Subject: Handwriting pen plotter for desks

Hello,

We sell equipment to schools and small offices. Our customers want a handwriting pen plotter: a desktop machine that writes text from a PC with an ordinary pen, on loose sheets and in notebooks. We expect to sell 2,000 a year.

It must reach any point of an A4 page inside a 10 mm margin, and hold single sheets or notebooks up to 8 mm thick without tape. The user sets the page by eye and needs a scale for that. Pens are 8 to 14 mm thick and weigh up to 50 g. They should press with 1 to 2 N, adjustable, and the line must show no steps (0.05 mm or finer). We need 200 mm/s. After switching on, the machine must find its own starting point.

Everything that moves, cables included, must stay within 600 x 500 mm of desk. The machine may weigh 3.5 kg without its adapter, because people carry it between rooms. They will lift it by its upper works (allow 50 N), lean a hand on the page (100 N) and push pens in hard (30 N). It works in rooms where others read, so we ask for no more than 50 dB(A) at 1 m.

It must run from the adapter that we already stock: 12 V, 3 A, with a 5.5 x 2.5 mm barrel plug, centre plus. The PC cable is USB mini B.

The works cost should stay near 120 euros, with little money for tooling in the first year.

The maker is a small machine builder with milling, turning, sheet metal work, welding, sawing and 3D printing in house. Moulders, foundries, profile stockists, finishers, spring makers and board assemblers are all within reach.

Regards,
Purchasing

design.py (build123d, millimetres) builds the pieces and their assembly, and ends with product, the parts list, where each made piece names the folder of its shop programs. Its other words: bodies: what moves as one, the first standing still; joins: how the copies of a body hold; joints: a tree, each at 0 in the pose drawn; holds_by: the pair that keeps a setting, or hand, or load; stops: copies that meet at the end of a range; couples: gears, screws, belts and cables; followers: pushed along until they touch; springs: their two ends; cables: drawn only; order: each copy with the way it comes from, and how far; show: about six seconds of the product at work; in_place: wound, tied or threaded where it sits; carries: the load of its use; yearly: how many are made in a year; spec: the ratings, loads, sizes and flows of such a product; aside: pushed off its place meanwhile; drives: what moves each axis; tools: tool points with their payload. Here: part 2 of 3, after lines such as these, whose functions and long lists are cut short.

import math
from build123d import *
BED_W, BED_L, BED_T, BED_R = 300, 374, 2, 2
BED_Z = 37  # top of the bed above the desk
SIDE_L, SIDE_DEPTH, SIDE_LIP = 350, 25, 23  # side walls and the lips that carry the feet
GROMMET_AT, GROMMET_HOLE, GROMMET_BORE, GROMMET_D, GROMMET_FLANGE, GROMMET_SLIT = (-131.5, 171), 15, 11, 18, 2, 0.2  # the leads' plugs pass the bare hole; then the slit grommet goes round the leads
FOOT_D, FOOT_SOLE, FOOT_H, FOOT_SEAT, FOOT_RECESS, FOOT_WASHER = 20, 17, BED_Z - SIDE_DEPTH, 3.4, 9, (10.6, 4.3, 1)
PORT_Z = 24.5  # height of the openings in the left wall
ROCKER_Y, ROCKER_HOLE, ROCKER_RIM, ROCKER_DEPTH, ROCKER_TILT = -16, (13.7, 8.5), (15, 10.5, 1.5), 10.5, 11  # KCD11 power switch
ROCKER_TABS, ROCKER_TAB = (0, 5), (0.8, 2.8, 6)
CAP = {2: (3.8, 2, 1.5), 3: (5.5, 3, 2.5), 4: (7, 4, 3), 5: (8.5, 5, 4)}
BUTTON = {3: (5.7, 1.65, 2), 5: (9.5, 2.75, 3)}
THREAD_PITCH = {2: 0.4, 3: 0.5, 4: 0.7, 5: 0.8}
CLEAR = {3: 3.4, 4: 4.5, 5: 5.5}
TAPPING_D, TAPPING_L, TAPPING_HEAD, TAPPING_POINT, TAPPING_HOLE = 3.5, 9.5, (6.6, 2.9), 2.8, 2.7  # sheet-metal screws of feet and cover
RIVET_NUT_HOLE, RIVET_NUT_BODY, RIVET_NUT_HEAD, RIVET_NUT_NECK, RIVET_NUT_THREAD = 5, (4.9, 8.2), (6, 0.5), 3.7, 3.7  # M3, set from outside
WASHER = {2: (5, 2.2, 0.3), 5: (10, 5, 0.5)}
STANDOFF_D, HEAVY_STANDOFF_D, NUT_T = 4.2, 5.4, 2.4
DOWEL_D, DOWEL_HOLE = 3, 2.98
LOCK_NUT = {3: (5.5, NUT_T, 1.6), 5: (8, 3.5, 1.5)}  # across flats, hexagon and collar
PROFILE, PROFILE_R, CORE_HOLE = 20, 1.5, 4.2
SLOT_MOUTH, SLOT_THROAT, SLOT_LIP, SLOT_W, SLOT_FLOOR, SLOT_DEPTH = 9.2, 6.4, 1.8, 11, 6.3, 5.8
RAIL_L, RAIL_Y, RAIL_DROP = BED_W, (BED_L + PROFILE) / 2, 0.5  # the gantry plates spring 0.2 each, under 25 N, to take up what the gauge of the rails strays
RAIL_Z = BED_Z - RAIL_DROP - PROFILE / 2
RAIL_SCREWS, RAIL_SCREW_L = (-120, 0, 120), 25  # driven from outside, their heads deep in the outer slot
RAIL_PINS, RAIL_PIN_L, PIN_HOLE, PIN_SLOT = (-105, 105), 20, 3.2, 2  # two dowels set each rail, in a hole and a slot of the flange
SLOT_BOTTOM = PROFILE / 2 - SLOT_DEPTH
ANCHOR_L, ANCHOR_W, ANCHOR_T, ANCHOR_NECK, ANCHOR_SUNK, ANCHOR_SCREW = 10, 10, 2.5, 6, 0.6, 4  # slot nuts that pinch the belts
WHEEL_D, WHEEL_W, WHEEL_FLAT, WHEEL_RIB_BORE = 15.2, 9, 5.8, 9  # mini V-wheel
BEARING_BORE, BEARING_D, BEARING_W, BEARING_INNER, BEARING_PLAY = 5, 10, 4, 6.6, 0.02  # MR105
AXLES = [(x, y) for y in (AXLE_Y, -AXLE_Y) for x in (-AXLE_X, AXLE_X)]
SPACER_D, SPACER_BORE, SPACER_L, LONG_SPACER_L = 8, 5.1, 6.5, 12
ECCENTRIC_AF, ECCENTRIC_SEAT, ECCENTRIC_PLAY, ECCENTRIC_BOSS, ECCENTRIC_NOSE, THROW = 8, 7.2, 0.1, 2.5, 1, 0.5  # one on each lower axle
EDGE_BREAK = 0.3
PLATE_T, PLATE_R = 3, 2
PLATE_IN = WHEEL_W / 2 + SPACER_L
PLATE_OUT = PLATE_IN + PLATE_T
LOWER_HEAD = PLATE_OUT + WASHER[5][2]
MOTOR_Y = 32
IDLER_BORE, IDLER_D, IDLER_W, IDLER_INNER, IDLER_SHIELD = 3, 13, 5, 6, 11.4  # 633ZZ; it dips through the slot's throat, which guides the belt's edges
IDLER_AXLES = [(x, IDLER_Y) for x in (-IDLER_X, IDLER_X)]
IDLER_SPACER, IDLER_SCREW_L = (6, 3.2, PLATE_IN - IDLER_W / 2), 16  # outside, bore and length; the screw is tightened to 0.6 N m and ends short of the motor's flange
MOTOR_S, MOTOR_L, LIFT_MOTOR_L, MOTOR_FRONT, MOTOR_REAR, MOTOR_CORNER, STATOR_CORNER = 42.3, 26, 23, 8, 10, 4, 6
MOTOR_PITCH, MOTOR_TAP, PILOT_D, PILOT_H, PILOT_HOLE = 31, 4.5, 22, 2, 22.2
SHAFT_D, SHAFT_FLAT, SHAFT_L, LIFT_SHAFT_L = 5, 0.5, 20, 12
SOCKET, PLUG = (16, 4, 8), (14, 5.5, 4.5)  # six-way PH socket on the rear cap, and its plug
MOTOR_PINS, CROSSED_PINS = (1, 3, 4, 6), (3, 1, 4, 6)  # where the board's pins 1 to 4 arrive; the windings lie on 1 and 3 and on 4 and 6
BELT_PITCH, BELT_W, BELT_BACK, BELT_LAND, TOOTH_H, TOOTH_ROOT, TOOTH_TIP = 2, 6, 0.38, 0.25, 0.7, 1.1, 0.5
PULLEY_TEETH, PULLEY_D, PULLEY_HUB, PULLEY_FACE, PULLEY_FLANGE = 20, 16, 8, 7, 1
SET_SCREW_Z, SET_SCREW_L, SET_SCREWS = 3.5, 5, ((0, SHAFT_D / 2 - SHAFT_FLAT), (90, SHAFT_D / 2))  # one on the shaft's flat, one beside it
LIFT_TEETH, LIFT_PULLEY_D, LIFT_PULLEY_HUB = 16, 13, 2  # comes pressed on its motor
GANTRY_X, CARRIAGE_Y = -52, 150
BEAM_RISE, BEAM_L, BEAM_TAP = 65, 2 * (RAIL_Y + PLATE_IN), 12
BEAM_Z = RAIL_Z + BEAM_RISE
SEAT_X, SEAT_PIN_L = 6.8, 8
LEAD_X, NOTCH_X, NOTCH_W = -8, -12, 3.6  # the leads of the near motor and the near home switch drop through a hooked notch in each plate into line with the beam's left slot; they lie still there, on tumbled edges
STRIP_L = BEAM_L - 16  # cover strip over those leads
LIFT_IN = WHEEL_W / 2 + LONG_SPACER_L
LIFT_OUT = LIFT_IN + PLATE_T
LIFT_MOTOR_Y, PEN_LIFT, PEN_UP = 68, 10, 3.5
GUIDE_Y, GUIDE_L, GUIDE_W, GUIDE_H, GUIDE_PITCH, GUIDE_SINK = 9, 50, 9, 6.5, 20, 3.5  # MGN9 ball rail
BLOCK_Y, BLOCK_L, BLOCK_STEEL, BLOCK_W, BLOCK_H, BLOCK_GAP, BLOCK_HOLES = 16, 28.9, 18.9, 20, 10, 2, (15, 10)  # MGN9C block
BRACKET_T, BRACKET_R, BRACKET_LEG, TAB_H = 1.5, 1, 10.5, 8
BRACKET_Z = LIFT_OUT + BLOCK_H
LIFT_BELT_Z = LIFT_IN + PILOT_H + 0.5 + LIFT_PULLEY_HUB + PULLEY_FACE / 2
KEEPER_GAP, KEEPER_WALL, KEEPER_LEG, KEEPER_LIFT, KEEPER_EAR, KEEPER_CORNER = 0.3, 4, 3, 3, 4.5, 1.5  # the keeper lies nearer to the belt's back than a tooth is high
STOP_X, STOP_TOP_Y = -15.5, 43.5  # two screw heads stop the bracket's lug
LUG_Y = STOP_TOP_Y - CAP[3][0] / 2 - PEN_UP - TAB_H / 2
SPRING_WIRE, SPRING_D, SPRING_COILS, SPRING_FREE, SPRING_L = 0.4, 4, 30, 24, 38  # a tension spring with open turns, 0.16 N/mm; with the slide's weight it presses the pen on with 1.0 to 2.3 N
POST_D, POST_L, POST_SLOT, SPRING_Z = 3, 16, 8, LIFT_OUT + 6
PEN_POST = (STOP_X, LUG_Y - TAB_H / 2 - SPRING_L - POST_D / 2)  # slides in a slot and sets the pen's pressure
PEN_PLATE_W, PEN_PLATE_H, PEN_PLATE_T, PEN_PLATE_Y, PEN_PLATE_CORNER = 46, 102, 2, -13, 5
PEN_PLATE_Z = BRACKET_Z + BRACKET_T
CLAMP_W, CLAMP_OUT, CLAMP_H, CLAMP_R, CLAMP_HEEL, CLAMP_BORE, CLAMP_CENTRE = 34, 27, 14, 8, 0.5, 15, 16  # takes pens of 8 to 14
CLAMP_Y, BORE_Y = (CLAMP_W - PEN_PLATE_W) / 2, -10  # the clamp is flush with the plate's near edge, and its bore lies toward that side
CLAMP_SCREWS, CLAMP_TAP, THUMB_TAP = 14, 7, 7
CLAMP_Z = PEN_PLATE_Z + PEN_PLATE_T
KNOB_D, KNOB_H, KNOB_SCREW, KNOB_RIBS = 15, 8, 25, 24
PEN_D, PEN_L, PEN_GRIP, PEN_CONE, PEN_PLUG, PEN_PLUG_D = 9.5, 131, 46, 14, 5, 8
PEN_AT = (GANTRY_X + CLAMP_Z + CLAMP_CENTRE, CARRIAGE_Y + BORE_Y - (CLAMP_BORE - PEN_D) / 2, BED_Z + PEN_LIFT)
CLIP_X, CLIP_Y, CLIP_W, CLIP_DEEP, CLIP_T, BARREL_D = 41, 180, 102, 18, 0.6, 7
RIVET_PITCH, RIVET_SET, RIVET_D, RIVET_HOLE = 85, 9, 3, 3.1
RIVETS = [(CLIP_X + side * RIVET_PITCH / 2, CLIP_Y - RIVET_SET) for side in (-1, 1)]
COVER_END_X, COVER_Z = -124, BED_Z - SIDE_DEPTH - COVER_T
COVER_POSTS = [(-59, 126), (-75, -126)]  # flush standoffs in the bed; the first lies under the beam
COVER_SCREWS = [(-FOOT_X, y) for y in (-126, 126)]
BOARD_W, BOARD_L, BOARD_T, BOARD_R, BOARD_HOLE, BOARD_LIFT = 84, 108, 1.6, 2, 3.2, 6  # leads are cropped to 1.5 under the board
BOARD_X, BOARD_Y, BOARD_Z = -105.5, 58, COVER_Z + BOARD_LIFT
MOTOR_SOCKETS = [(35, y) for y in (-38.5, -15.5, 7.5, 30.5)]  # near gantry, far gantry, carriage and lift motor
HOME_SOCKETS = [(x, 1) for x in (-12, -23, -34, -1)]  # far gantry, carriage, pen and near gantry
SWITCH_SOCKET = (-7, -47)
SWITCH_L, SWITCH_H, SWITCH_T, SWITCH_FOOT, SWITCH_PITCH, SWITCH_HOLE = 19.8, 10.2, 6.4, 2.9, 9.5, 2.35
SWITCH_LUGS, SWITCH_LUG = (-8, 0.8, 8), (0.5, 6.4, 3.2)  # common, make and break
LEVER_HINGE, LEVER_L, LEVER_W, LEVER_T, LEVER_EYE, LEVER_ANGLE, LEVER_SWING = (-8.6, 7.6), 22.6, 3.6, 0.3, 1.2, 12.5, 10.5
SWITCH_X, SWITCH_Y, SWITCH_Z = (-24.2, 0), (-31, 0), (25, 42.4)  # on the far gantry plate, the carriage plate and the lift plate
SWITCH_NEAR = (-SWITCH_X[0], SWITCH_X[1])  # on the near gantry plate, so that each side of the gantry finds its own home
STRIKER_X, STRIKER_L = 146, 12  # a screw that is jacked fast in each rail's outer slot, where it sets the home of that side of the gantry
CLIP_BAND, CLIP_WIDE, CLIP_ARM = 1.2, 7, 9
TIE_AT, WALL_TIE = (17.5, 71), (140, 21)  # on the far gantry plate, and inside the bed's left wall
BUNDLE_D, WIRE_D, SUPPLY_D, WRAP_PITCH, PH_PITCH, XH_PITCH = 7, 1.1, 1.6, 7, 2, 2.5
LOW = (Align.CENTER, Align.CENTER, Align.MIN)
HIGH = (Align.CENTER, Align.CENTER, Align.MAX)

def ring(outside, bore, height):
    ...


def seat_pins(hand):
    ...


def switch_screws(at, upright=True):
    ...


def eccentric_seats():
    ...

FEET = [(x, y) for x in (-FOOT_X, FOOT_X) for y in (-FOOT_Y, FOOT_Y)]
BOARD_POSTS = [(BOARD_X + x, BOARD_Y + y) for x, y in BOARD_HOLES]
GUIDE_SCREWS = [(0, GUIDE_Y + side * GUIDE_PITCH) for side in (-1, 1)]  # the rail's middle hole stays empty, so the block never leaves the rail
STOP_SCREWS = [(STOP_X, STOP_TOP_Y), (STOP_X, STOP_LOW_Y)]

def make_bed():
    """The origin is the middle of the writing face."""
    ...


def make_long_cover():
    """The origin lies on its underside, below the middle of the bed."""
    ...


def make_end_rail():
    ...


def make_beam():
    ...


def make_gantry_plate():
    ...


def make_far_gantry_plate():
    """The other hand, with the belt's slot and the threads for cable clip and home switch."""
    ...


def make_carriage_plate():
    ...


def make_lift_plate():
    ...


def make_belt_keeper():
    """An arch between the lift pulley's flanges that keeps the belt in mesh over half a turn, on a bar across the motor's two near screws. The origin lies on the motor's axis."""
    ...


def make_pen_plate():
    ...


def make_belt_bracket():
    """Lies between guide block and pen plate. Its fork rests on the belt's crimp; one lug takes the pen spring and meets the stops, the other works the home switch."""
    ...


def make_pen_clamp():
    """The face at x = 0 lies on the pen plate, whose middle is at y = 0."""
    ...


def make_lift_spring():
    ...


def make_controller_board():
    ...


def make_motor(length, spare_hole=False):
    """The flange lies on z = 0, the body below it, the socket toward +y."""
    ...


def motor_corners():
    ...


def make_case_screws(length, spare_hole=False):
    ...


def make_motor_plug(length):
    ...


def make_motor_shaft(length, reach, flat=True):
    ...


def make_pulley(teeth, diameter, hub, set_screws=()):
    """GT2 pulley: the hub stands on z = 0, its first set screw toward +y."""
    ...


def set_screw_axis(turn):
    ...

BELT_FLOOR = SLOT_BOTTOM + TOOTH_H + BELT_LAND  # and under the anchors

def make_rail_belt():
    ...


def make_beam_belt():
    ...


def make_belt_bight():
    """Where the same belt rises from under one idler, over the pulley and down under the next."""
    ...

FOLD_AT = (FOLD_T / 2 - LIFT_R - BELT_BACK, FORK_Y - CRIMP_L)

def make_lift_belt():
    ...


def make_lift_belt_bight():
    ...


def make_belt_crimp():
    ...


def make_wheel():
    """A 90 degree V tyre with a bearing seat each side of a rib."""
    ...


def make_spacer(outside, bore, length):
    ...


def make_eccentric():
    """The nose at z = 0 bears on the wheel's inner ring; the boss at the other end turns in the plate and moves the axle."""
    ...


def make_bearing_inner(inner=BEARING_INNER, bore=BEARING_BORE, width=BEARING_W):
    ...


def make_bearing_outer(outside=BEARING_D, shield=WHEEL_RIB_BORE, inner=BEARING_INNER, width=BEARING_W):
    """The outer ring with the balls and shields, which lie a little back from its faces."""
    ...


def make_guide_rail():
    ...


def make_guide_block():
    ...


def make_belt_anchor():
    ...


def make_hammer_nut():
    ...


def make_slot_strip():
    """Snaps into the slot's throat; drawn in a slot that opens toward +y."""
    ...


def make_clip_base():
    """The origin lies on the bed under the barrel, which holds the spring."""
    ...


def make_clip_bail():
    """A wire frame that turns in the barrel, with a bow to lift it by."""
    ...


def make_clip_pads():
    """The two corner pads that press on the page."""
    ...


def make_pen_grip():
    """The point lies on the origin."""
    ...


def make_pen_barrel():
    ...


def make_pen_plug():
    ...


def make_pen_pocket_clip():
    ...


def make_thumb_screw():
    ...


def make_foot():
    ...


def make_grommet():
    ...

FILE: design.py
def make_cable_clip():
    """A nylon P-clip: its screw hole on the origin, the bundle along y at x = CLIP_ARM."""
    with BuildPart() as clip:
        with BuildSketch(Plane.XZ):
            with Locations((-CLIP_WIDE / 2, 0)):
                Rectangle(CLIP_ARM + CLIP_WIDE / 2, 2 * CLIP_BAND, align=Align.MIN)
            with Locations((CLIP_ARM, BUNDLE_D / 2 + CLIP_BAND)):
                Circle(BUNDLE_D / 2 + CLIP_BAND)
                Circle(BUNDLE_D / 2, mode=Mode.SUBTRACT)
        extrude(amount=CLIP_WIDE / 2, both=True)
        Hole(CLEAR[3] / 2)
    return clip.part


def make_home_switch():
    """Lies with a broad side on z = 0, its lever toward +y."""
    with BuildPart() as case:
        with Locations((0, -SWITCH_FOOT, SWITCH_T / 2)):
            Box(SWITCH_L, SWITCH_H, SWITCH_T, align=(Align.CENTER, Align.MIN, Align.CENTER))
            chamfer(case.edges().filter_by(Axis.Z), 0.4)
            with Locations(*[(x, 0) for x in SWITCH_LUGS]):
                Box(*SWITCH_LUG, align=(Align.CENTER, Align.MAX, Align.CENTER))
        with GridLocations(SWITCH_PITCH, 0, 2, 1):
            Hole(SWITCH_HOLE / 2)
        with Locations((*LEVER_HINGE, SWITCH_T / 2)):
            Cylinder(LEVER_EYE / 2 + 0.05, LEVER_W + 0.2, mode=Mode.SUBTRACT)
    return case.part


def make_home_lever():
    with BuildPart() as lever:
        with Locations(Pos(*LEVER_HINGE, SWITCH_T / 2) * Rot(0, 0, LEVER_ANGLE)):
            Cylinder(LEVER_EYE / 2, LEVER_W)
            Box(LEVER_L, LEVER_T, LEVER_W, align=(Align.MIN, Align.CENTER, Align.CENTER))
    return lever.part


def make_power_switch():
    """Its rim seats on z = 0."""
    long, wide = ROCKER_HOLE
    with BuildPart() as housing:
        Box(*ROCKER_RIM, align=LOW)
        fillet(housing.edges().filter_by(Axis.Z), 1)
        Box(long - 0.3, wide - 0.3, ROCKER_DEPTH, align=HIGH)
        with BuildSketch(Plane.XZ):  # snap wedges
            Polygon((long / 2 - 0.2, -BED_T), (long / 2 + 0.5, -BED_T), (long / 2 - 0.2, -7), align=None)
            mirror(about=Plane.YZ)
        extrude(amount=2, both=True)
        with Locations((0, 0, -4)):
            Box(long - 2.3, wide - 1.7, ROCKER_DEPTH, align=LOW, mode=Mode.SUBTRACT)
        with Locations(Pos(0, 0, ROCKER_RIM[2] / 2) * Rot(90, 0, 0)):
            Cylinder(0.65, wide - 0.8, mode=Mode.SUBTRACT)
        with Locations(*[(x, 0, -ROCKER_DEPTH) for x in ROCKER_TABS]):
            Box(*ROCKER_TAB, align=HIGH)
    return housing.part


def make_power_rocker():
    r, slope = ROCKER_HOLE[0] / 2 - 1.3, math.tan(math.radians(ROCKER_TILT))
    with BuildPart() as rocker:
        with BuildSketch(Plane.XZ):
            Circle(r)
            Polygon((0, 1), (-r, 1 + r * slope), (-r, -2), (r, -2), (r, 1 + r * slope), align=None, mode=Mode.INTERSECT)
        extrude(amount=ROCKER_HOLE[1] / 2 - 1, both=True)
        Cylinder(0.6, ROCKER_HOLE[1] - 0.9, rotation=(90, 0, 0))
    return rocker.part


# ---------------------------------------------------------------- Standard fasteners

def make_screw(heads, d, length):
    """ISO 4762 cap screw (CAP) or ISO 7380 button screw (BUTTON)."""
    head, high, key = heads[d]
    with BuildPart() as screw:
        with BuildSketch(Plane.XZ):
            with BuildLine():
                rim = (head / 2, (0.9 if heads is CAP else 0.15) * high)
                crown = (head / 2 - 0.1 * high if heads is CAP else 0.65 * key, high)
                Polyline(crown, (0, high), (0, -length), (0.38 * d, -length), (d / 2, 0.12 * d - length), (d / 2, 0), (head / 2, 0), rim)
                Line(rim, crown) if heads is CAP else RadiusArc(crown, rim, 0.6 * head)
            make_face()
        revolve(axis=Axis.Z)
        with BuildSketch(Plane.XY.offset(high)):
            RegularPolygon(key / 2, 6, major_radius=False)
        extrude(amount=-0.55 * high, mode=Mode.SUBTRACT)
    return screw.part


def make_set_screw(d, length):
    with BuildPart() as screw:
        Cylinder(d / 2, length, align=HIGH)
        chamfer(screw.edges().group_by(Axis.Z)[0], 0.12 * d)
        with BuildSketch():
            RegularPolygon(d / 4, 6, major_radius=False)
        extrude(amount=-0.4 * length, mode=Mode.SUBTRACT)
    return screw.part


def make_nut(d, flats, high, collar=0):
    """ISO 4032, or with the collar of its nylon ring a lock nut."""
    with BuildPart() as nut:
        Cylinder(0.58 * flats, high, align=LOW)
        chamfer(nut.edges().filter_by(GeomType.CIRCLE), 0.08 * flats)
        with BuildSketch():
            RegularPolygon(flats / 2, 6, major_radius=False)
        extrude(amount=high, mode=Mode.INTERSECT)
        if collar:
            with Locations((0, 0, high)):
                Cone(0.47 * flats, 0.4 * flats, collar, align=LOW)
        Hole(d / 2)
    return nut.part


def make_tapping_screw():
    head, high = TAPPING_HEAD
    with BuildPart() as screw:
        with BuildSketch(Plane.XZ):
            Polygon((0, high), (0, -TAPPING_L), (0.1 * TAPPING_D, -TAPPING_L), (TAPPING_D / 2, TAPPING_POINT - TAPPING_L), (TAPPING_D / 2, 0), (head / 2, 0), (head / 2, 0.58 * high), (0.34 * head, high), align=None)
        revolve(axis=Axis.Z)
        with Locations((0, 0, high)), PolarLocations(0, 2, angular_range=180):
            Box(TAPPING_D, 0.8, 0.6 * high, align=HIGH, mode=Mode.SUBTRACT)
    return screw.part


def make_rivet_nut():
    """Its head seats on z = 0."""
    (body, long), (head, high) = RIVET_NUT_BODY, RIVET_NUT_HEAD
    with BuildPart() as nut:
        Cylinder(head / 2, high, align=LOW)
        Cylinder(body / 2, long, align=HIGH)
        chamfer(nut.edges().group_by(Axis.Z)[0], 0.4)
        with Locations((0, 0, high)):
            CounterBoreHole(3 / 2, RIVET_NUT_NECK / 2, high + long - RIVET_NUT_THREAD)
    return nut.part


def make_rivet(grip):
    with BuildPart() as rivet:
        with BuildSketch(Plane.XZ):
            with BuildLine():
                head, high = 0.875 * RIVET_D, 0.6 * RIVET_D
                Polyline((head, 0), (RIVET_D / 2, 0), (RIVET_D / 2, -grip), (head, -grip))
                TangentArc((0, high), (head, 0), tangent=(1, 0))
                TangentArc((0, -grip - high), (head, -grip), tangent=(1, 0))
                Line((0, high), (0, -grip - high))
            make_face()
        revolve(axis=Axis.Z)
    return rivet.part


def make_dowel(length):
    with BuildPart() as dowel:
        Cylinder(DOWEL_D / 2, length, align=LOW)
        chamfer(dowel.edges().filter_by(GeomType.CIRCLE), EDGE_BREAK)
    return dowel.part


# ---------------------------------------------------------------- Places

UPRIGHT, OVER = Rot(90, 0, 0), Rot(0, 180, 0)
NEAR = Pos(GANTRY_X, -RAIL_Y, RAIL_Z) * UPRIGHT
FAR = Pos(GANTRY_X, RAIL_Y, RAIL_Z) * Rot(0, 0, 180) * UPRIGHT
HEAD = Pos(GANTRY_X, CARRIAGE_Y, BEAM_Z) * Rot(0, 0, -90) * UPRIGHT
LIFT = HEAD * OVER
TRUCKS = [NEAR, FAR, HEAD]
PROFILES = [(Pos(0, -RAIL_Y, RAIL_Z), RAIL_L), (Pos(0, RAIL_Y, RAIL_Z), RAIL_L), (Pos(GANTRY_X, 0, BEAM_Z) * Rot(0, 0, 90), BEAM_L)]
WHEELS = [truck * Pos(x, y) for truck in TRUCKS for x, y in AXLES]
BEARINGS = [wheel * Pos(0, 0, z) for wheel in WHEELS for z in (-WHEEL_W / 2, WHEEL_W / 2 - BEARING_W)]
IDLERS = [truck * Pos(x, y, -IDLER_W / 2) for truck in TRUCKS for x, y in IDLER_AXLES]
SHAFTS = [truck * Pos(0, MOTOR_Y, PLATE_OUT) * OVER for truck in TRUCKS] + [LIFT * Pos(0, LIFT_MOTOR_Y, LIFT_IN)]
MOTORS = [shaft * Rot(0, 0, turn) for shaft, turn in zip(SHAFTS, (0, 0, 90, 90))]  # plugs up on the gantry, forward on the head
PULLEYS = [shaft * Pos(0, 0, PILOT_H + 0.5) for shaft in SHAFTS]
ANCHORS = [place * Pos(side * (length - ANCHOR_L) / 2, 0, PROFILE / 2 - SLOT_LIP) for place, length in PROFILES for side in (-1, 1)]
FLANGES = [Pos(0, side * BED_L / 2, RAIL_Z) * Rot(-side * 90, 0, 0) for side in (-1, 1)]  # z points outward
RAIL_BOLTS = [flange * Pos(x, 0) for flange in FLANGES for x in RAIL_SCREWS]
STRIKERS = [flange * Pos(STRIKER_X, 0, PROFILE / 2) for flange in FLANGES[::-1]]  # far, then near
SWITCHES = [*[truck * Pos(*spot, PLATE_OUT + SWITCH_T) * OVER * Rot(0, 0, -90) for truck, spot in ((FAR, SWITCH_X), (HEAD, SWITCH_Y))], LIFT * Pos(*SWITCH_Z, LIFT_OUT) * Rot(0, 0, 180),
            NEAR * Pos(*SWITCH_NEAR, PLATE_OUT + SWITCH_T) * OVER * Rot(0, 0, 90)]
SWITCH_BOLTS = [seat * Pos(x, y, z + SWITCH_T) for seat, z, screws in ((FAR, PLATE_OUT, switch_screws(SWITCH_X)), (HEAD, PLATE_OUT, switch_screws(SWITCH_Y)), (LIFT, LIFT_OUT, switch_screws(SWITCH_Z, False)), (NEAR, PLATE_OUT, switch_screws(SWITCH_NEAR)))
                for x, y in screws]
CLIPS = [FAR * Pos(*TIE_AT, PLATE_OUT), MOTORS[3] * Pos(*motor_corners()[0], -LIFT_MOTOR_L) * OVER * Rot(0, 0, 90), Plane((BED_T - BED_W / 2, *WALL_TIE), x_dir=(0, 0, 1), z_dir=(1, 0, 0)).location]
KEEPER = LIFT * Pos(0, LIFT_MOTOR_Y, LIFT_OUT)
KEEPER_POSTS = [KEEPER * Pos(x, y) for x, y in motor_corners() if x < 0]
MOTOR_BOLTS = [motor * Pos(x, y, PLATE_T) for motor in MOTORS[:3] for x, y in motor_corners()] + [KEEPER * Pos(x, y) for x, y in motor_corners() if x > 0]
POST = LIFT * Pos(*PEN_POST)
SPRING = LIFT * Pos(STOP_X, LUG_Y - TAB_H / 2, SPRING_Z) * UPRIGHT
CLAMP = Pos(GANTRY_X + CLAMP_Z, CARRIAGE_Y, BEAM_Z + PEN_PLATE_Y)
CLIP = Pos(CLIP_X, CLIP_Y, BED_Z)
ROCKER = Pos(-BED_W / 2, ROCKER_Y, PORT_Z) * Rot(0, 0, -90) * UPRIGHT
LIP_Z = BED_Z - SIDE_DEPTH


def upper(truck, z):
    return [truck * Pos(x, y, z) for x, y in AXLES[:2]]


def lower(truck, z):
    return [truck * Pos(x, y, z) for x, y in AXLES[2:]]


def eccentrics(truck):
    return [truck * Pos(x, y, WHEEL_W / 2) * Rot(0, 0, 180 * (x < 0)) for x, y in eccentric_seats()]


def copies(places, part):
    return [place * part for place in places]


def at(points, z):
    return [Pos(x, y, z) for x, y in points]


if __name__ == "__main__":
    button_m3, tapping_screw = make_screw(BUTTON, 3, 6), make_tapping_screw()
    assembly = Compound(children=[
        Pos(0, 0, BED_Z) * make_bed(),  # Bed-1
        *copies([place * Rot(0, 90, 0) for place, _ in PROFILES[:2]], make_end_rail()),  # End rail
        *copies([flange * Pos(x, 0, PROFILE / 2 + SLOT_BOTTOM - RAIL_PIN_L) for flange in FLANGES for x in RAIL_PINS], make_dowel(RAIL_PIN_L)),  # Rail dowel
        *copies(RAIL_BOLTS, make_rivet_nut()),  # Rivet nut
        *copies([place * Pos(0, 0, PROFILE / 2 + SLOT_BOTTOM) for place in RAIL_BOLTS], make_screw(CAP, 3, RAIL_SCREW_L)),  # Rail screw
        *copies([place * Pos(0, 0, PROFILE / 2 - SLOT_LIP) for place in STRIKERS], make_hammer_nut()),  # Hammer nut
        *copies([place * Pos(0, 0, SLOT_BOTTOM + STRIKER_L) for place in STRIKERS], make_screw(CAP, 4, STRIKER_L)),  # Striker screw
        *copies(at(FEET, LIP_Z), make_foot()),  # Foot
        *copies(at(FEET, LIP_Z - FOOT_SEAT), ring(*FOOT_WASHER)),  # Foot washer
        *copies([place * OVER for place in at(FEET, LIP_Z - FOOT_SEAT)], tapping_screw),  # Foot screw
        Pos(*GROMMET_AT, BED_Z) * make_grommet(),  # Grommet-1
        CLIP * make_clip_base(),  # Paper clip base-1
        CLIP * make_clip_bail(),  # Paper clip bail-1
        CLIP * make_clip_pads(),  # Paper clip pads-1
        *copies(at(RIVETS, BED_Z + CLIP_T), make_rivet(CLIP_T + BED_T)),  # Rivet
        ROCKER * make_power_switch(),  # Power switch-1
        ROCKER * Pos(0, 0, ROCKER_RIM[2] / 2) * Rot(0, -ROCKER_TILT, 0) * make_power_rocker(),  # Power rocker-1
        Pos(0, 0, COVER_Z) * make_long_cover(),  # Long cover-1
        *copies([place * OVER for place in at(COVER_POSTS, BED_Z)], ring(HEAVY_STANDOFF_D, 3, SIDE_DEPTH)),  # Cover standoff
        *copies([place * OVER for place in at(COVER_POSTS, COVER_Z)], button_m3),  # Cover screw
        *copies([place * OVER for place in at(COVER_SCREWS, COVER_Z)], tapping_screw),  # Cover lip screw
        *copies(at(BOARD_POSTS, COVER_Z), ring(STANDOFF_D, 3, BOARD_LIFT)),  # Board standoff
        Pos(BOARD_X, BOARD_Y, BOARD_Z) * make_controller_board(),  # Controller board-1
        *copies(at(BOARD_POSTS, BOARD_Z + BOARD_T), button_m3),  # Board screw
        *copies(SWITCHES, make_home_switch()),  # Home switch
        *copies(SWITCHES, make_home_lever()),  # Home switch lever
        *copies(SWITCH_BOLTS, ring(*WASHER[2])),  # Switch washer
        *copies([place * Pos(0, 0, WASHER[2][2]) for place in SWITCH_BOLTS], make_screw(CAP, 2, 10)),  # Switch screw
        PROFILES[2][0] * Rot(0, 90, 0) * make_beam(),  # Beam-1
        PROFILES[2][0] * Rot(0, 90, 0) * make_slot_strip(),  # Slot cover strip-1
        NEAR * Pos(0, 0, PLATE_IN) * make_gantry_plate(),  # Gantry plate-1
        FAR * Pos(0, 0, PLATE_IN) * make_far_gantry_plate(),  # Far gantry plate-1
        *copies([truck * Pos(0, BEAM_RISE, PLATE_OUT) for truck in TRUCKS[:2]], make_screw(BUTTON, 5, 12)),  # Beam screw
        *copies([truck * place for truck, hand in ((NEAR, 1), (FAR, -1)) for place in at(seat_pins(hand), PLATE_OUT - SEAT_PIN_L)], make_dowel(SEAT_PIN_L)),  # Beam dowel
        HEAD * Pos(0, 0, PLATE_IN) * make_carriage_plate(),  # Carriage plate-1
        LIFT * Pos(0, 0, LIFT_IN) * make_lift_plate(),  # Lift plate-1
        *copies(WHEELS, make_wheel()),  # Wheel
        *copies(BEARINGS, make_bearing_outer()),  # Wheel bearing outer ring
        *copies(BEARINGS, make_bearing_inner()),  # Wheel bearing inner ring
        *copies([wheel * Pos(0, 0, BEARING_W - WHEEL_W / 2) for wheel in WHEELS], ring(SPACER_D, BEARING_BORE, WHEEL_W - 2 * BEARING_W)),  # Wheel shim
        *copies([place for truck in TRUCKS for place in upper(truck, WHEEL_W / 2)], make_spacer(SPACER_D, SPACER_BORE, SPACER_L)),  # Spacer
        *copies(upper(LIFT, WHEEL_W / 2) + lower(LIFT, WHEEL_W / 2), make_spacer(SPACER_D, SPACER_BORE, LONG_SPACER_L)),  # Long spacer
        *copies([place for truck in TRUCKS for place in eccentrics(truck)], make_eccentric()),  # Eccentric
        *copies(upper(NEAR, PLATE_OUT) + lower(NEAR, LOWER_HEAD) + upper(FAR, PLATE_OUT) + lower(FAR, LOWER_HEAD), make_screw(CAP, 5, 25)),  # Gantry axle screw
        *copies(upper(HEAD, PLATE_OUT) + lower(HEAD, LOWER_HEAD), make_screw(CAP, 5, 40)),  # Carriage axle screw
        *copies([place for truck in TRUCKS for place in lower(truck, PLATE_OUT)] + lower(LIFT, LIFT_OUT)[::-1], ring(*WASHER[5])),  # Axle washer
        *copies([wheel * OVER * Pos(0, 0, z) for wheel, z in zip(WHEELS, 8 * [WHEEL_W / 2] + 2 * [LIFT_OUT] + 2 * [LIFT_OUT + WASHER[5][2]])], make_nut(5, *LOCK_NUT[5])),  # Lock nut
        *copies(MOTORS[:3], make_motor(MOTOR_L)),  # Travel motor
        *copies(MOTORS[:3], make_case_screws(MOTOR_L)),  # Travel motor case screws
        *copies(MOTORS[:3], make_motor_plug(MOTOR_L)),  # Travel motor plug
        *copies(SHAFTS[:3], make_motor_shaft(MOTOR_L, SHAFT_L)),  # Travel motor shaft
        MOTORS[3] * make_motor(LIFT_MOTOR_L, True),  # Lift motor-1
        MOTORS[3] * make_case_screws(LIFT_MOTOR_L, True),  # Lift motor case screws-1
        MOTORS[3] * make_motor_plug(LIFT_MOTOR_L),  # Lift motor plug-1
        SHAFTS[3] * make_motor_shaft(LIFT_MOTOR_L, LIFT_SHAFT_L, False),  # Lift motor shaft-1
        *copies(MOTOR_BOLTS, button_m3),  # Motor screw
        *copies(PULLEYS[:3], make_pulley(PULLEY_TEETH, PULLEY_D, PULLEY_HUB, SET_SCREWS)),  # Travel pulley
        PULLEYS[3] * make_pulley(LIFT_TEETH, LIFT_PULLEY_D, LIFT_PULLEY_HUB),  # Lift pulley-1
        *copies([place * set_screw_axis(turn) * Pos(0, 0, tip + SET_SCREW_L) for place in PULLEYS[:3] for turn, tip in SET_SCREWS], make_set_screw(3, SET_SCREW_L)),  # Pulley set screw
        *copies([place * UPRIGHT for place, _ in PROFILES[:2]], make_rail_belt()),  # Rail belt
        PROFILES[2][0] * UPRIGHT * make_beam_belt(),  # Beam belt-1
        *copies(TRUCKS, make_belt_bight()),  # Belt bight
        *copies(IDLERS, make_bearing_outer(IDLER_D, IDLER_SHIELD, IDLER_INNER, IDLER_W)),  # Idler bearing outer ring
        *copies(IDLERS, make_bearing_inner(IDLER_INNER, IDLER_BORE, IDLER_W)),  # Idler bearing inner ring
        *copies([place * Pos(0, 0, IDLER_W) for place in IDLERS], make_spacer(*IDLER_SPACER)),  # Idler spacer
        *copies([place * OVER for place in IDLERS], make_screw(CAP, IDLER_BORE, IDLER_SCREW_L)),  # Idler screw
        *copies(ANCHORS, make_belt_anchor()),  # Belt anchor
        *copies([place * Pos(0, 0, SLOT_LIP - PROFILE / 2 + BELT_FLOOR + BELT_BACK + ANCHOR_SCREW) for place in ANCHORS], make_set_screw(4, ANCHOR_SCREW)),  # Anchor screw
        LIFT * Pos(0, GUIDE_Y, LIFT_OUT) * make_guide_rail(),  # Guide rail-1
        LIFT * Pos(0, BLOCK_Y, LIFT_OUT) * make_guide_block(),  # Guide block-1
        *copies([LIFT * place for place in at(GUIDE_SCREWS, LIFT_OUT + GUIDE_H - GUIDE_SINK)], make_screw(CAP, 3, 6)),  # Guide screw
        *copies([LIFT * place for place in at(STOP_SCREWS, LIFT_OUT)], make_screw(CAP, 3, 4)),  # Stop screw
        LIFT * Pos(0, 0, BRACKET_Z) * make_belt_bracket(),  # Belt bracket-1
        LIFT * Pos(0, 0, PEN_PLATE_Z) * make_pen_plate(),  # Pen plate-1
        *copies([LIFT * Pos(0, BLOCK_Y, CLAMP_Z) * place for place in GridLocations(*BLOCK_HOLES, 2, 2)], button_m3),  # Pen plate screw
        LIFT * Pos(0, 0, LIFT_BELT_Z) * make_lift_belt(),  # Lift belt-1
        LIFT * Pos(0, 0, LIFT_BELT_Z) * make_lift_belt_bight(),  # Lift belt bight-1
        LIFT * Pos(*FOLD_AT, LIFT_BELT_Z) * make_belt_crimp(),  # Belt crimp-1
        KEEPER * Pos(0, 0, KEEPER_LIFT) * make_belt_keeper(),  # Belt keeper-1
        *copies(KEEPER_POSTS, make_spacer(6, 3.2, KEEPER_LIFT)),  # Keeper spacer
        *copies([place * Pos(0, 0, KEEPER_LIFT + PLATE_T) for place in KEEPER_POSTS], make_screw(BUTTON, 3, 12)),  # Keeper screw
        POST * Pos(0, 0, SPRING_Z + SPRING_D / 2 + 0.5) * make_screw(BUTTON, POST_D, POST_L),  # Spring post-1
        *copies([POST * Pos(0, 0, z) for z in (LIFT_OUT, LIFT_IN - NUT_T)], make_nut(3, 5.5, NUT_T)),  # Post nut
        SPRING * make_lift_spring(),  # Lift spring-1
        CLAMP * make_pen_clamp(),  # Pen clamp-1
        *copies([CLAMP * Pos(-PEN_PLATE_T, side * CLAMP_SCREWS / 2, CLAMP_H / 2) * Rot(0, -90, 0) for side in (-1, 1)], make_screw(BUTTON, 3, 8)),  # Clamp screw
        CLAMP * Pos(CLAMP_CENTRE, BORE_Y + PEN_D - CLAMP_BORE / 2 + KNOB_SCREW, CLAMP_H / 2) * Rot(-90, 0, 0) * make_thumb_screw(),  # Thumb screw-1
        Pos(PEN_AT) * make_pen_grip(),  # Pen grip-1
        Pos(PEN_AT) * make_pen_barrel(),  # Pen barrel-1
        Pos(PEN_AT) * make_pen_plug(),  # Pen end plug-1
        Pos(PEN_AT) * Rot(0, 0, 20) * make_pen_pocket_clip(),  # Pen pocket clip-1
        *copies(CLIPS, make_cable_clip()),  # Cable clip
        *copies([place * Pos(0, 0, 2 * CLIP_BAND) for place in CLIPS[:2]], button_m3),  # Clip screw
        CLIPS[2] * Pos(0, 0, -BED_T) * OVER * make_screw(BUTTON, 3, 12),  # Wall clip screw-1
        CLIPS[2] * Pos(0, 0, 2 * CLIP_BAND) * Rot(0, 0, 90) * make_nut(3, *LOCK_NUT[3]),  # Wall clip nut-1
    ])


# ---------------------------------------------------------------- Product

def named(piece, *numbers):
    return [f"{piece}-{n}" for n in numbers]


def span(piece, first, last):
    return named(piece, *range(first, last + 1))


def point(place, x=0, y=0, z=0):
    return list((place * Pos(x, y, z)).position)


def way(place, x=0, y=0, z=1):
    return list((place * Pos(x, y, z)).position - place.position)


def thread(male, d, start, end):
    return {"male": male, "d": d, "pitch": THREAD_PITCH[d], "from": list(start), "to": list(end)}


def made(material, finish, *threads):
    return {"material": material, "finish": finish, **({"threads": list(threads)} if threads else {})}


def unit(name, material, finish, grams, *threads, **more):
    return {"bought": name, "material": material, "finish": finish, "grams": grams, **({"threads": list(threads)} if threads else {}), **more}


def standard(name, finish="zinc steel"):
    return {"bought": name, "finish": finish}


def tapped(d, places, depth=PLATE_T):
    return [thread(False, d, (x, y, 0), (x, y, depth)) for x, y in places]


def put(parts, side, travel):
    return {"put": parts if isinstance(parts, list) else [parts], "from": list(side), "travel": travel}


def opposite(direction):
    return [-v for v in direction]


X, Y, Z = (1, 0, 0), (0, 1, 0), (0, 0, 1)
BLACK = "black anodised"

TRAVEL_MOTOR = "NEMA 17 stepper motor 42 x 26, D shaft 5, 1 A, 0.16 N m, with PH plug"
LIFT_MOTOR = "NEMA 17 stepper motor 42 x 23, 1 A, 0.13 N m, with PH plug, one M3 in the rear cap and a pressed-on GT2 pulley of 16 teeth"
BELT = "timing belt GT2, 2 mm pitch, 6 wide, open, cut from the roll"
WHEEL = "mini V-wheel for V-slot profile, 15.2 x 9, bore 5, acetal, with two ball bearings MR105ZZ and their shim fitted"
IDLER = f"ball bearing 633ZZ, {IDLER_BORE} x {IDLER_D} x {IDLER_W}, shielded"
GUIDE = "profile rail and carriage miniature 9, standard, 50 long, 1.86 kN"
PAPER_CLIP = "sprung wire clipboard clip 100 mm"
PEN = "gel pen 0.5 mm"
HOME = "subminiature microswitch with long hinged lever, 20 x 10, 5 A, with lead and XH plug"
POWER = "miniature snap-in rocker switch KCD11, on-off, 3 A, with lead and XH plug"
FOOT = "tapered rubber bumper foot, 20 across, 12 high, with steel washer, bore 4.3"
FLANGE_THREADS = tapped(3, motor_corners(), -MOTOR_TAP)

MADE = {
    "Bed": made("aluminium 5052-H32", BLACK),
    "Long cover": made("aluminium 5052-H32", BLACK),
    "End rail": made("aluminium 6063-T6", BLACK),
    "Beam": made("aluminium 6063-T6", BLACK, *[thread(False, 5, (0, 0, side * BEAM_L / 2), (0, 0, side * (BEAM_L / 2 - BEAM_TAP))) for side in (-1, 1)]),
    "Gantry plate": made("aluminium 6061-T6", BLACK, *tapped(3, IDLER_AXLES), *tapped(2, switch_screws(SWITCH_NEAR))),
    "Far gantry plate": made("aluminium 6061-T6", BLACK, *tapped(3, [*IDLER_AXLES, TIE_AT]), *tapped(2, switch_screws(SWITCH_X))),
    "Carriage plate": made("aluminium 6061-T6", BLACK, *tapped(3, IDLER_AXLES), *tapped(2, switch_screws(SWITCH_Y))),
    "Lift plate": made("aluminium 6061-T6", BLACK, *tapped(3, GUIDE_SCREWS + STOP_SCREWS), *tapped(2, switch_screws(SWITCH_Z, False))),
    "Belt keeper": made("aluminium 6061-T6", BLACK),
    "Pen plate": made("aluminium 6061-T6", BLACK),
    "Belt bracket": made("steel DC01", "blackened steel"),
    "Pen clamp": made("aluminium 6061-T6", BLACK),
    "Lift spring": made("stainless steel 304", "stainless steel"),
    "Controller board": made("FR4", "green plastic"),
}
BOUGHT = {
    "Travel motor": unit(TRAVEL_MOTOR, "laminated steel", "black paint", 158, *FLANGE_THREADS),
    "Travel motor case screws": unit(TRAVEL_MOTOR, "steel", "zinc steel", 1.4),
    "Travel motor plug": unit(TRAVEL_MOTOR, "pa66", "white plastic", 0.5),
    "Travel motor shaft": unit(TRAVEL_MOTOR, "stainless steel 303", "ground steel", 6.8),
    "Lift motor": unit(LIFT_MOTOR, "laminated steel", "black paint", 125, *FLANGE_THREADS, thread(False, 3, (*motor_corners()[0], -LIFT_MOTOR_L), (*motor_corners()[0], MOTOR_TAP - LIFT_MOTOR_L))),
    "Lift motor case screws": unit(LIFT_MOTOR, "steel", "zinc steel", 1),
    "Lift motor plug": unit(LIFT_MOTOR, "pa66", "white plastic", 0.5),
    "Lift motor shaft": unit(LIFT_MOTOR, "stainless steel 303", "ground steel", 5.4),
    "Travel pulley": unit("timing pulley GT2, 20 teeth, 6 mm belt, bore 5", "aluminium 6061", "aluminium", 6,
                          *[thread(False, 3, point(set_screw_axis(turn), z=SHAFT_D / 2), point(set_screw_axis(turn), z=PULLEY_D / 2)) for turn, _ in SET_SCREWS]),
    "Lift pulley": unit(LIFT_MOTOR, "aluminium 6061", BLACK, 2.5),
    "Rail belt": unit(BELT, "rubber", "black rubber", 2.3, flexible=True),
    "Beam belt": unit(BELT, "rubber", "black rubber", 3.1, flexible=True),
    "Belt bight": unit(BELT, "rubber", "black rubber", 0.5, flexible=True),
    "Lift belt": unit(BELT + ", 68 long", "rubber", "black rubber", 0.15, flexible=True),
    "Lift belt bight": unit(BELT + ", 68 long", "rubber", "black rubber", 0.35, flexible=True),
    "Belt crimp": unit("crimp sleeve for a doubled GT2 belt end, 6 wide, aluminium", "aluminium", "aluminium", 0.3),
    "Keeper spacer": unit("aluminium round spacer M3 x 3, plain, outside 6", "aluminium", "aluminium", 0.16),
    "Wheel": unit(WHEEL, "acetal (POM)", "black plastic", 1.2),
    "Wheel bearing outer ring": unit(WHEEL, "bearing steel", "ground steel", 0.8),
    "Wheel bearing inner ring": unit(WHEEL, "bearing steel", "ground steel", 0.4),
    "Wheel shim": unit(WHEEL, "steel", "ground steel", 0.25),
    "Idler bearing outer ring": unit(IDLER, "bearing steel", "ground steel", 2.5),
    "Idler bearing inner ring": unit(IDLER, "bearing steel", "ground steel", 0.8),
    "Idler spacer": unit("aluminium round spacer, plain, outside {}, bore {}, {} long".format(*IDLER_SPACER), "aluminium", "aluminium", 0.46),
    "Spacer": unit(f"aluminium spacer for V-slot wheels, bore 5, outside {SPACER_D}, {SPACER_L} long", "aluminium", "aluminium", 0.5),
    "Long spacer": unit(f"aluminium spacer for V-slot wheels, bore 5, outside {SPACER_D}, {LONG_SPACER_L} long", "aluminium", "aluminium", 0.95),
    "Eccentric": unit(f"eccentric spacer for V-slot wheels, bore 5, {ECCENTRIC_AF} across flats, {SPACER_L} long, for a {ECCENTRIC_SEAT} hole", "stainless steel 303", "stainless steel", 2),
    "Axle washer": unit("shim ring 5 x 10 x 0.5, steel, DIN 988", "steel", "ground steel", 0.23),
    "Lock nut": unit("nylon-insert nut DIN 985 M5, 8 across flats, 5 high", "steel", "zinc steel", 1.2, thread(False, 5, (0, 0, 0), (0, 0, sum(LOCK_NUT[5][1:])))),
    "Guide rail": unit(GUIDE, "bearing steel", "ground steel", 19),
    "Guide block": unit(GUIDE, "bearing steel", "ground steel", 16, *[thread(False, 3, point(p, z=BLOCK_H), point(p, z=BLOCK_H - 3)) for p in GridLocations(*BLOCK_HOLES, 2, 2)]),
    "Belt anchor": unit("slide-in T-slot nut for profile 20, slot 6, M4, steel", "mild steel", "zinc steel", 2, thread(False, 4, (0, 0, SLOT_LIP - ANCHOR_SUNK), (0, 0, -ANCHOR_T))),
    "Hammer nut": unit("hammer nut for profile 20, slot 6, M4, steel", "mild steel", "zinc steel", 1.2, thread(False, 4, (0, 0, 1.3), (0, 0, -3.1))),
    "Slot cover strip": unit("cover strip for profile 20, slot 6", "PVC", "black plastic", 5, flexible=True),
    "Paper clip base": unit(PAPER_CLIP, "mild steel", "chrome", 22),
    "Paper clip bail": unit(PAPER_CLIP, "spring steel", "chrome", 6),
    "Paper clip pads": unit(PAPER_CLIP, "PVC", "dark grey plastic", 1),
    "Pen grip": unit(PEN, "ABS", "black plastic", 4),
    "Pen barrel": unit(PEN, "PP", "#d4d4d4 plastic", 4),
    "Pen end plug": unit(PEN, "ABS", "black plastic", 0.5),
    "Pen pocket clip": unit(PEN, "ABS", "black plastic", 0.3),
    "Thumb screw": unit("knurled knob screw M4 x 25, plastic head 15 x 8", "steel", "black plastic", 4.3, thread(True, 4, (0, 0, 0), (0, 0, -KNOB_SCREW))),
    "Foot": unit(FOOT, "rubber", "black rubber", 3.4),
    "Foot washer": unit(FOOT, "zinc steel", "zinc steel", 0.6),
    "Grommet": unit("slit rubber grommet, hole 15, bore 11, for 2 mm sheet", "rubber", "black rubber", 1),
    "Cable clip": unit("nylon P-clip 7 mm, 7 wide, M3, black", "PA6", "black plastic", 0.5),
    "Home switch": unit(HOME, "pbt", "black plastic", 1.6),
    "Home switch lever": unit(HOME, "stainless steel 301", "stainless steel", 0.2),
    "Power switch": unit(POWER, "pa66", "black plastic", 1.4),
    "Power rocker": unit(POWER, "pa66", "red plastic", 0.5),
    "Rivet nut": unit("blind rivet nut M3, small head, sheet 0.5-2, steel", "zinc steel", "zinc steel", 0.7, thread(False, 3, (0, 0, RIVET_NUT_THREAD - RIVET_NUT_BODY[1]), (0, 0, -RIVET_NUT_BODY[1]))),
    "Cover standoff": unit(f"self-clinching standoff M3 x {SIDE_DEPTH}, heavy barrel {HEAVY_STANDOFF_D}, steel", "zinc steel", "zinc steel", 3.1, thread(False, 3, (0, 0, SIDE_DEPTH), (0, 0, SIDE_DEPTH - 10))),
    "Rail screw": standard(f"ISO4762 M3x{RAIL_SCREW_L}", "blackened steel"),
    "Rail dowel": standard(f"ISO2338 {DOWEL_D}x{RAIL_PIN_L}", "ground steel"),
    "Striker screw": standard(f"ISO4762 M4x{STRIKER_L}", "blackened steel"),
    "Board standoff": standard(f"STANDOFF M3x{BOARD_LIFT}"),
    "Rivet": standard(f"RIVET {RIVET_D}x{CLIP_T + BED_T:g}", "chrome"),
    "Switch screw": standard("ISO4762 M2x10"),
    "Switch washer": standard("ISO7089 M2"),
    "Beam screw": standard("ISO7380 M5x12", "blackened steel"),
    "Beam dowel": standard(f"ISO2338 {DOWEL_D}x{SEAT_PIN_L}", "ground steel"),
    "Gantry axle screw": standard("ISO4762 M5x25"),
    "Carriage axle screw": standard("ISO4762 M5x40"),
    "Idler screw": standard(f"ISO4762 M{IDLER_BORE}x{IDLER_SCREW_L}"),
    "Pulley set screw": standard(f"ISO4026 M3x{SET_SCREW_L}", "blackened steel"),
    "Anchor screw": standard(f"ISO4026 M4x{ANCHOR_SCREW}"),
    "Wall clip nut": standard("ISO10511 M3"),
    "Spring post": standard(f"ISO7380 M{POST_D}x{POST_L}"),
    "Post nut": standard("ISO4032 M3"),
    "Guide screw": standard("ISO4762 M3x6"),
    "Stop screw": standard("ISO4762 M3x4"),
    "Clamp screw": standard("ISO7380 M3x8"),
    **{name: standard(f"TAPPING {TAPPING_D}x{TAPPING_L}") for name in ("Foot screw", "Cover lip screw")},
    **{name: standard("ISO7380 M3x12") for name in ("Keeper screw", "Wall clip screw")},
    **{name: standard("ISO7380 M3x6") for name in ("Motor screw", "Cover screw", "Board screw", "Pen plate screw", "Clip screw")},
}

ROTORS = ["near gantry rotor", "far gantry rotor", "carriage rotor", "lift rotor"]
HOMES = ["x", "y", "z", "near x"]
SHAFT_COPIES = span("Travel motor shaft", 1, 3) + ["Lift motor shaft-1"]
PULLEY_COPIES = span("Travel pulley", 1, 3) + ["Lift pulley-1"]
GANTRY_PLATES = ["Gantry plate-1", "Far gantry plate-1"]
PEN_COPIES = ["Pen grip-1", "Pen barrel-1", "Pen end plug-1", "Pen pocket clip-1"]


def motor_copies(k):
    kind, n = ("Travel", k) if k <= 3 else ("Lift", 1)
    return [f"{kind} motor{part}-{n}" for part in ("", " case screws", " plug")]


def motor_screws(k):
    return span("Motor screw", 4 * k - 3, min(4 * k, len(MOTOR_BOLTS)))


def switch_copies(k):
    return [f"Home switch-{k}", *span("Switch washer", 2 * k - 1, 2 * k), *span("Switch screw", 2 * k - 1, 2 * k)]


def switch_steps(k, out):
    case, *fixings = switch_copies(k)
    return [put([case, f"Home switch lever-{k}"], out, 10), put(fixings[:2], out, 5), put(fixings[2:], out, 15)]


def truck_copies(k):
    """What stands still on truck k: its motor, its belt's bight and what is clamped on its axles."""
    return (motor_copies(k) + motor_screws(k) + [f"Belt bight-{k}"] + span("Wheel bearing inner ring", 8 * k - 7, 8 * k) + span("Wheel shim", 4 * k - 3, 4 * k) + span("Lock nut", 4 * k - 3, 4 * k)
            + [name for piece in ("Spacer", "Eccentric", "Axle washer", "Idler bearing inner ring", "Idler spacer", "Idler screw") for name in span(piece, 2 * k - 1, 2 * k)])


def wheel_copies(n):
    return [f"Wheel-{n}", f"Wheel shim-{n}", *[name for which in ("outer", "inner") for name in span(f"Wheel bearing {which} ring", 2 * n - 1, 2 * n)]]


def set_screws(k):
    return named("Pulley set screw", 2 * k - 1, 2 * k) if k <= 3 else []


def motor_group(k):
    return {"group": f"motor {k}", "steps": [{"put": motor_copies(k) + [SHAFT_COPIES[k - 1]]}, put(PULLEY_COPIES[k - 1], way(SHAFTS[k - 1]), 22),
                                             *[put(screw, way(SHAFTS[k - 1] * set_screw_axis(turn)), 10) for screw, (turn, _) in zip(set_screws(k), SET_SCREWS)]]}


def truck_steps(k, screws):
    """Motor, idlers, axles, spacers and wheels go onto the plate of truck k. The idlers cover the motor's lower screws."""
    out = way(TRUCKS[k - 1])
    inward, pair = opposite(out), (2 * k - 1, 2 * k)
    return [put(f"@motor {k}", out, 25), put(motor_screws(k), inward, 10),
            put(named("Idler spacer", *pair), inward, 20), *[put([f"Idler bearing {which} ring-{n}" for which in ("outer", "inner")], inward, 15) for n in pair], put(named("Idler screw", *pair), inward, 25),
            put(named("Eccentric", *pair), inward, 10), put(named("Axle washer", *pair), out, 5), put(screws, out, 45),
            put(named("Spacer", *pair), inward, 35), *[put(wheel_copies(n), inward, 35) for n in range(4 * k - 3, 4 * k + 1)]]


def gantry_truck(k):
    out = way(TRUCKS[k - 1])
    return {"group": f"truck {k}", "steps": [{"put": [GANTRY_PLATES[k - 1]]}, put(span("Beam dowel", 3 * k - 2, 3 * k), opposite(out), 10), *switch_steps((4, 1)[k - 1], out),
                                             *truck_steps(k, span("Gantry axle screw", 4 * k - 3, 4 * k)), put(span("Lock nut", 4 * k - 3, 4 * k), opposite(out), 15)]}


def rail_steps(k, out):
    """The rail goes onto the bed's flange by its dowels, and is screwed on from outside."""
    return [put(span("Rivet nut", 3 * k - 2, 3 * k), out, 10), {"group": f"rail {k}", "steps": [{"put": [f"End rail-{k}"]}, put(span("Rail dowel", 2 * k - 1, 2 * k), opposite(out), 25)]},
            put(f"@rail {k}", out, 20), put(span("Rail screw", 3 * k - 2, 3 * k), out, 35)]


def cable(d, *stations, finish="black plastic"):
    """Stations are (body, point) or (body, point, direction); without a direction the cable heads from the station before to the one after."""
    spots = [Vector(*station[1]) for station in stations]
    heading = lambda k: (spots[min(k + 1, len(spots) - 1)] - spots[k]).normalized() + (spots[k] - spots[k - 1]).normalized()
    return {"d": d, "finish": finish, "through": [[station[0], list(spots[k]), list(Vector(*station[2]).normalized() if len(station) > 2 else heading(k).normalized())] for k, station in enumerate(stations)]}


def spiral_wrap(d, *stations):
    through, turns, side = cable(d, *stations)["through"], [], Vector(X)
    for (body, start, leaves), (_, end, arrives) in zip(through, through[1:]):
        third = math.dist(start, end) / 3
        run = Bezier(Vector(start), Vector(start) + Vector(leaves) * third, Vector(end) - Vector(arrives) * third, Vector(end))
        steps = round(4 * run.length / WRAP_PITCH)
        for k in range(steps):
            ahead = run % (k / steps)
            side = ahead.cross(side).normalized()
            turns.append((body, run @ (k / steps) + side * d / 10, ahead * WRAP_PITCH + ahead.cross(side) * math.pi * d / 5))
    return cable(0.8 * d, *turns)


def socket(place, high=7):
    return "base", (BOARD_X + place[0], BOARD_Y + place[1], BOARD_Z + BOARD_T + high), Z


def clip_eye(k):
    return point(CLIPS[k], CLIP_ARM, 0, BUNDLE_D / 2 + CLIP_BAND)


def beside(stations, across, up):
    """The same way, so far off the bundle's middle."""
    return [(body, Vector(*spot) + Vector(across, across / 2, up), *heading) for body, spot, *heading in stations]


def motor_lead(k, *stations, pins=MOTOR_PINS):
    """Four wires from a socket on the board, along the service loop and on through the stations, to the pins of the motor's plug."""
    (x, y), length = MOTOR_SOCKETS[k], MOTOR_L if k < 3 else LIFT_MOTOR_L
    wires = []
    for n, pin in enumerate(pins):
        start = socket((x, y + (n - 1.5) * XH_PITCH))
        over_board = [("base", (start[1][0] - 6, start[1][1] - 4, 32.5), (-1, -1, 0)), ("base", (-92 + k, BOARD_Y + y - 28, 32), (-0.2, -1, 0))]
        end = ("gantry" if k < 2 else "carriage", point(MOTORS[k], (pin - 3.5) * PH_PITCH, MOTOR_S / 2 + SOCKET[1] + PLUG[1], 1 + SOCKET[2] / 2 - length), way(MOTORS[k], 0, -1, 0))
        wires.append(cable(WIRE_D, start, *beside([*over_board, *SERVICE_LOOP, *UNDER_GROMMET, *stations], (n % 2 - 0.5) * WIRE_D, (n // 2 - 0.5) * WIRE_D), end))
    return wires


def home_lead(k, body, *stations):
    """From the two pins of a socket to the switch's common and make lugs."""
    x, y = HOME_SOCKETS[k]
    over_board = [("base", (BOARD_X + x + 4, BOARD_Y + y - 8, 32), (0.5, -1, 0)), ("base", (-104, 14, 31))]
    return [cable(WIRE_D, socket((x + side * XH_PITCH / 2, y)), *beside([*over_board, *SERVICE_LOOP, *UNDER_GROMMET, *stations], side * WIRE_D / 2, 0),
                  (body, point(SWITCHES[k], lug, -SWITCH_FOOT - SWITCH_LUG[1], SWITCH_T / 2), way(SWITCHES[k], 0, 1, 0))) for side, lug in zip((-1, 1), SWITCH_LUGS)]


# 350 of sleeve between the board and the clip in the bed lets the cover lie open beside the plotter while the leads are plugged in.
SERVICE_LOOP = [("base", (-99, -16, 22), (0, -1, -0.3)), ("base", (-99, -48, 17), (0, -1, 0)), ("base", (-78, -69, 17), X), ("base", (-57, -48, 17), Y), ("base", (-57, 96, 30), Y),
                ("base", (-78, 117, 30), opposite(X)), ("base", (-122, 117, 30), opposite(X)), ("base", clip_eye(2), Y)]
UNDER_GROMMET = [("base", (-141.5, 153, 28)), ("base", (-135, 165, 26.5), (0.5, 0.8, 0.2))]
# The head's loop is 575 long between grommet and clip, and needs 485 with the head in the opposite corner; the gantry's is 330 and needs 255. Both loops swing with the gantry above their roots.
HEAD_LOOP = [("base", (GROMMET_AT[0] - 2, GROMMET_AT[1] - 0.5, BED_Z), Z), ("base", (-134.5, 170.5, 45)), ("base", (-142, 170, 58)), ("base", (-157, 170, 66.5)), ("gantry", (-200, 169, 67)), ("gantry", (-219, 153, 84)),
             ("gantry", (-198, 125, 120)), ("gantry", (-162, 80, 171)), ("gantry", (-128, 23, 217)), ("carriage", (-96, -5, 260)), ("carriage", (-59, 27, 264)), ("carriage", (-60, 98, 207)), ("carriage", (-63, 121, 189)),
             ("carriage", clip_eye(1), (0, 0, -1)), ("carriage", (-67, 118, 156))]
HEAD_FORK = [("carriage", (-77, 110, 146)), ("carriage", (-87, 101, 126))]
UNDER_MOTORS = [("carriage", (-69, 113, 142)), ("carriage", (-58, 120, 134)), ("carriage", (-48, 135, 135), Y), ("carriage", (-46, 166, 135), Y)]
GANTRY_LOOP = [("base", (GROMMET_AT[0] + 2, GROMMET_AT[1] + 0.5, BED_Z), Z), ("base", (-128, 172, 45)), ("base", (-127.5, 172, 54)), ("gantry", (-126, 175, 80)), ("gantry", (-117, 202, 100)), ("gantry", (-114, 247, 77)),
               ("gantry", (-108, 278, 41)), ("gantry", (-95, 252, 10)), ("gantry", (-82, 221, 42)), ("gantry", clip_eye(0), Z)]
SLOT_LANE = GANTRY_X - SLOT_BOTTOM - WIRE_D - 0.3
BEAM_LANE = [("gantry", (-73, 221, 112)), ("gantry", (-63, 224, 101)), ("gantry", (GANTRY_X + LEAD_X, BEAM_L / 2 + PLATE_T, BEAM_Z), (0, -1, 0)),
             ("gantry", (SLOT_LANE, STRIP_L / 2, BEAM_Z), (0, -1, 0)), ("gantry", (SLOT_LANE, -STRIP_L / 2, BEAM_Z), (0, -1, 0))]

# Supply: an outside adapter gives 12 V, 3 A to the barrel socket J1 (5.5 x 2.5, rated 5 A); then fuse F1 (4 A, good for 3 A without pause), the rocker switch (lead at J2), which cuts all drives, and a series diode.
# 12 V rail: four TMC2209 drivers at 0.8 A r.m.s. (1.1 A peak) a phase, 2.6 A in all with warm motors.
# 5 V rail: the processor module's own regulator or USB, 60 mA; a diode keeps USB from feeding the drivers.
# Near and far gantry motors: drivers A2, A3, sockets J3, J4, in the short wrap. The near lead goes on through the plates' notches and the beam's left slot.
# These two motors face each other and share the direction signal, so the far lead crosses the wires of one winding and its motor turns the other way.
# Each takes its own pulses, so that at switch-on each side of the gantry runs on to its own home switch.
# Carriage and lift motors: drivers A4, A5, sockets J5, J6, in the long wrap. Each lead is four wires of 26 AWG.
# Home switches: far gantry at J7 and near gantry at J10, in the short wrap, the near one's lead going on beside the near motor's; carriage at J8 and pen at J9, in the long wrap. There are no brakes, encoders or fans.
# Every lead is made up and tested with its plugs on, and is laid in from the side: only the bed's hole is closed, and the plugs pass it.
CABLES = [
    spiral_wrap(BUNDLE_D, *HEAD_LOOP[1:], *HEAD_FORK[:1], (*HEAD_FORK[1], (-0.3, -0.2, -1))),
    spiral_wrap(BUNDLE_D, *GANTRY_LOOP[1:]),
    cable(BUNDLE_D, *SERVICE_LOOP),
    *motor_lead(0, *GANTRY_LOOP, *BEAM_LANE, ("gantry", (GANTRY_X + LEAD_X, -BEAM_L / 2 - PLATE_T, BEAM_Z), (0, -1, 0.2)), ("gantry", (GANTRY_X - 3, -222, 97))),
    *motor_lead(1, *GANTRY_LOOP, ("gantry", (-73, 223, 112)), ("gantry", (-61, 232, 102)), pins=CROSSED_PINS),
    *motor_lead(2, *HEAD_LOOP, *HEAD_FORK, ("carriage", (-88, 106, 116))),
    *motor_lead(3, *HEAD_LOOP, ("carriage", (-67, 109, 138)), ("carriage", (-57, 103, 133)), ("carriage", (-52, 106, 151))),
    *home_lead(0, "gantry", *GANTRY_LOOP, ("gantry", (-84, 218, 108)), ("gantry", (-89, 222, 90)), ("gantry", (-80, 222, 38)), ("gantry", (-58, 215, 26), X)),
    *home_lead(1, "carriage", *HEAD_LOOP, *HEAD_FORK, ("carriage", (-86, 108, 106)), ("carriage", (-73, 132, BEAM_Z + 2)), ("carriage", (-70, 160, BEAM_Z + 3), Y)),
    *home_lead(2, "carriage", *HEAD_LOOP, *UNDER_MOTORS, ("carriage", (-42, 180, 140)), ("carriage", (-34, 179, 149), X)),
    *home_lead(3, "gantry", *GANTRY_LOOP, *BEAM_LANE, ("gantry", (GANTRY_X + LEAD_X, -BEAM_L / 2 - PLATE_T, BEAM_Z), (0, -1, 0)),
               ("gantry", (-76, -220, 84)), ("gantry", (-80, -222, 38)), ("gantry", (-58, -215, 26), X)),
    *[cable(SUPPLY_D, socket((SWITCH_SOCKET[0] + side * XH_PITCH / 2, SWITCH_SOCKET[1])), ("base", (-112, -2, 32), (0, -1, 0)), ("base", (-108 + side, -60, 29)), ("base", (-116, -76 - side, 26)), ("base", (-122 - side, -58, 24)),
            ("base", point(ROCKER, tab, 0, -ROCKER_DEPTH - 20)), ("base", point(ROCKER, tab, 0, -ROCKER_DEPTH - ROCKER_TAB[2]), (-1, 0, 0)), finish="red plastic") for side, tab in zip((1, -1), ROCKER_TABS)],
]

product = {
    "name": "Four-motor handwriting pen plotter, gantry robot",
    "yearly": 2000,
    "pieces": {**{name: {"folder": name.lower().replace(" ", "_"), **entry} for name, entry in MADE.items()}, **BOUGHT},
    "bodies": {
        "base": ["Bed-1"],
        "gantry": ["Beam-1", "Slot cover strip-1", "Beam belt-1", "Cable clip-1", "Clip screw-1", *truck_copies(1), *truck_copies(2), *span("Belt anchor", 5, 6), *span("Anchor screw", 5, 6),
                   *GANTRY_PLATES, *span("Beam screw", 1, 2), *span("Beam dowel", 1, 6), *span("Gantry axle screw", 1, 8), *switch_copies(1), *switch_copies(4)],
        "carriage": ["Carriage plate-1", "Lift plate-1", "Guide rail-1", "Lift belt bight-1", "Belt keeper-1", "Cable clip-2", "Clip screw-2", "Spring post-1", "Lift spring-1", *truck_copies(3), *motor_copies(4), *motor_screws(4),
                     *switch_copies(2), *switch_copies(3), *span("Carriage axle screw", 1, 4), *span("Long spacer", 1, 4), *span("Axle washer", 7, 8),
                     *[name for piece in ("Guide screw", "Stop screw", "Post nut", "Keeper spacer", "Keeper screw") for name in span(piece, 1, 2)]],
        "pen slide": ["Guide block-1", "Belt bracket-1", "Lift belt-1", "Belt crimp-1", "Pen plate-1", "Pen clamp-1", "Thumb screw-1", *span("Pen plate screw", 1, 4), *span("Clamp screw", 1, 2), *PEN_COPIES],
        **{rotor: [SHAFT_COPIES[k], PULLEY_COPIES[k], *set_screws(k + 1)] for k, rotor in enumerate(ROTORS)},
        **{f"wheel {n}": [f"Wheel-{n}", *span("Wheel bearing outer ring", 2 * n - 1, 2 * n)] for n in range(1, 13)},
        **{f"idler {n}": [f"Idler bearing outer ring-{n}"] for n in range(1, 7)},
        "bail": ["Paper clip bail-1", "Paper clip pads-1"],
        "rocker": ["Power rocker-1"],
        **{f"{axis} home lever": [f"Home switch lever-{k}"] for k, axis in enumerate(HOMES, 1)},
    },
    "joins": [
        *[[name, "Bed-1", "press"] for name in span("Cover standoff", 1, 2)],
        *[[name, "Bed-1", "crimp"] for name in span("Rivet nut", 1, 6)],
        *[[name, "Long cover-1", "press"] for name in span("Board standoff", 1, 4)],
        *[[f"Beam dowel-{n + 1}", GANTRY_PLATES[n // 3], "press"] for n in range(6)],
        *[[f"Rail dowel-{n + 1}", f"End rail-{n // 2 + 1}", "press"] for n in range(4)],
        ["Belt crimp-1", "Lift belt-1", "crimp"],
        ["Grommet-1", "Bed-1", "snap"], ["Power switch-1", "Bed-1", "snap"], ["Slot cover strip-1", "Beam-1", "snap"],
    ],
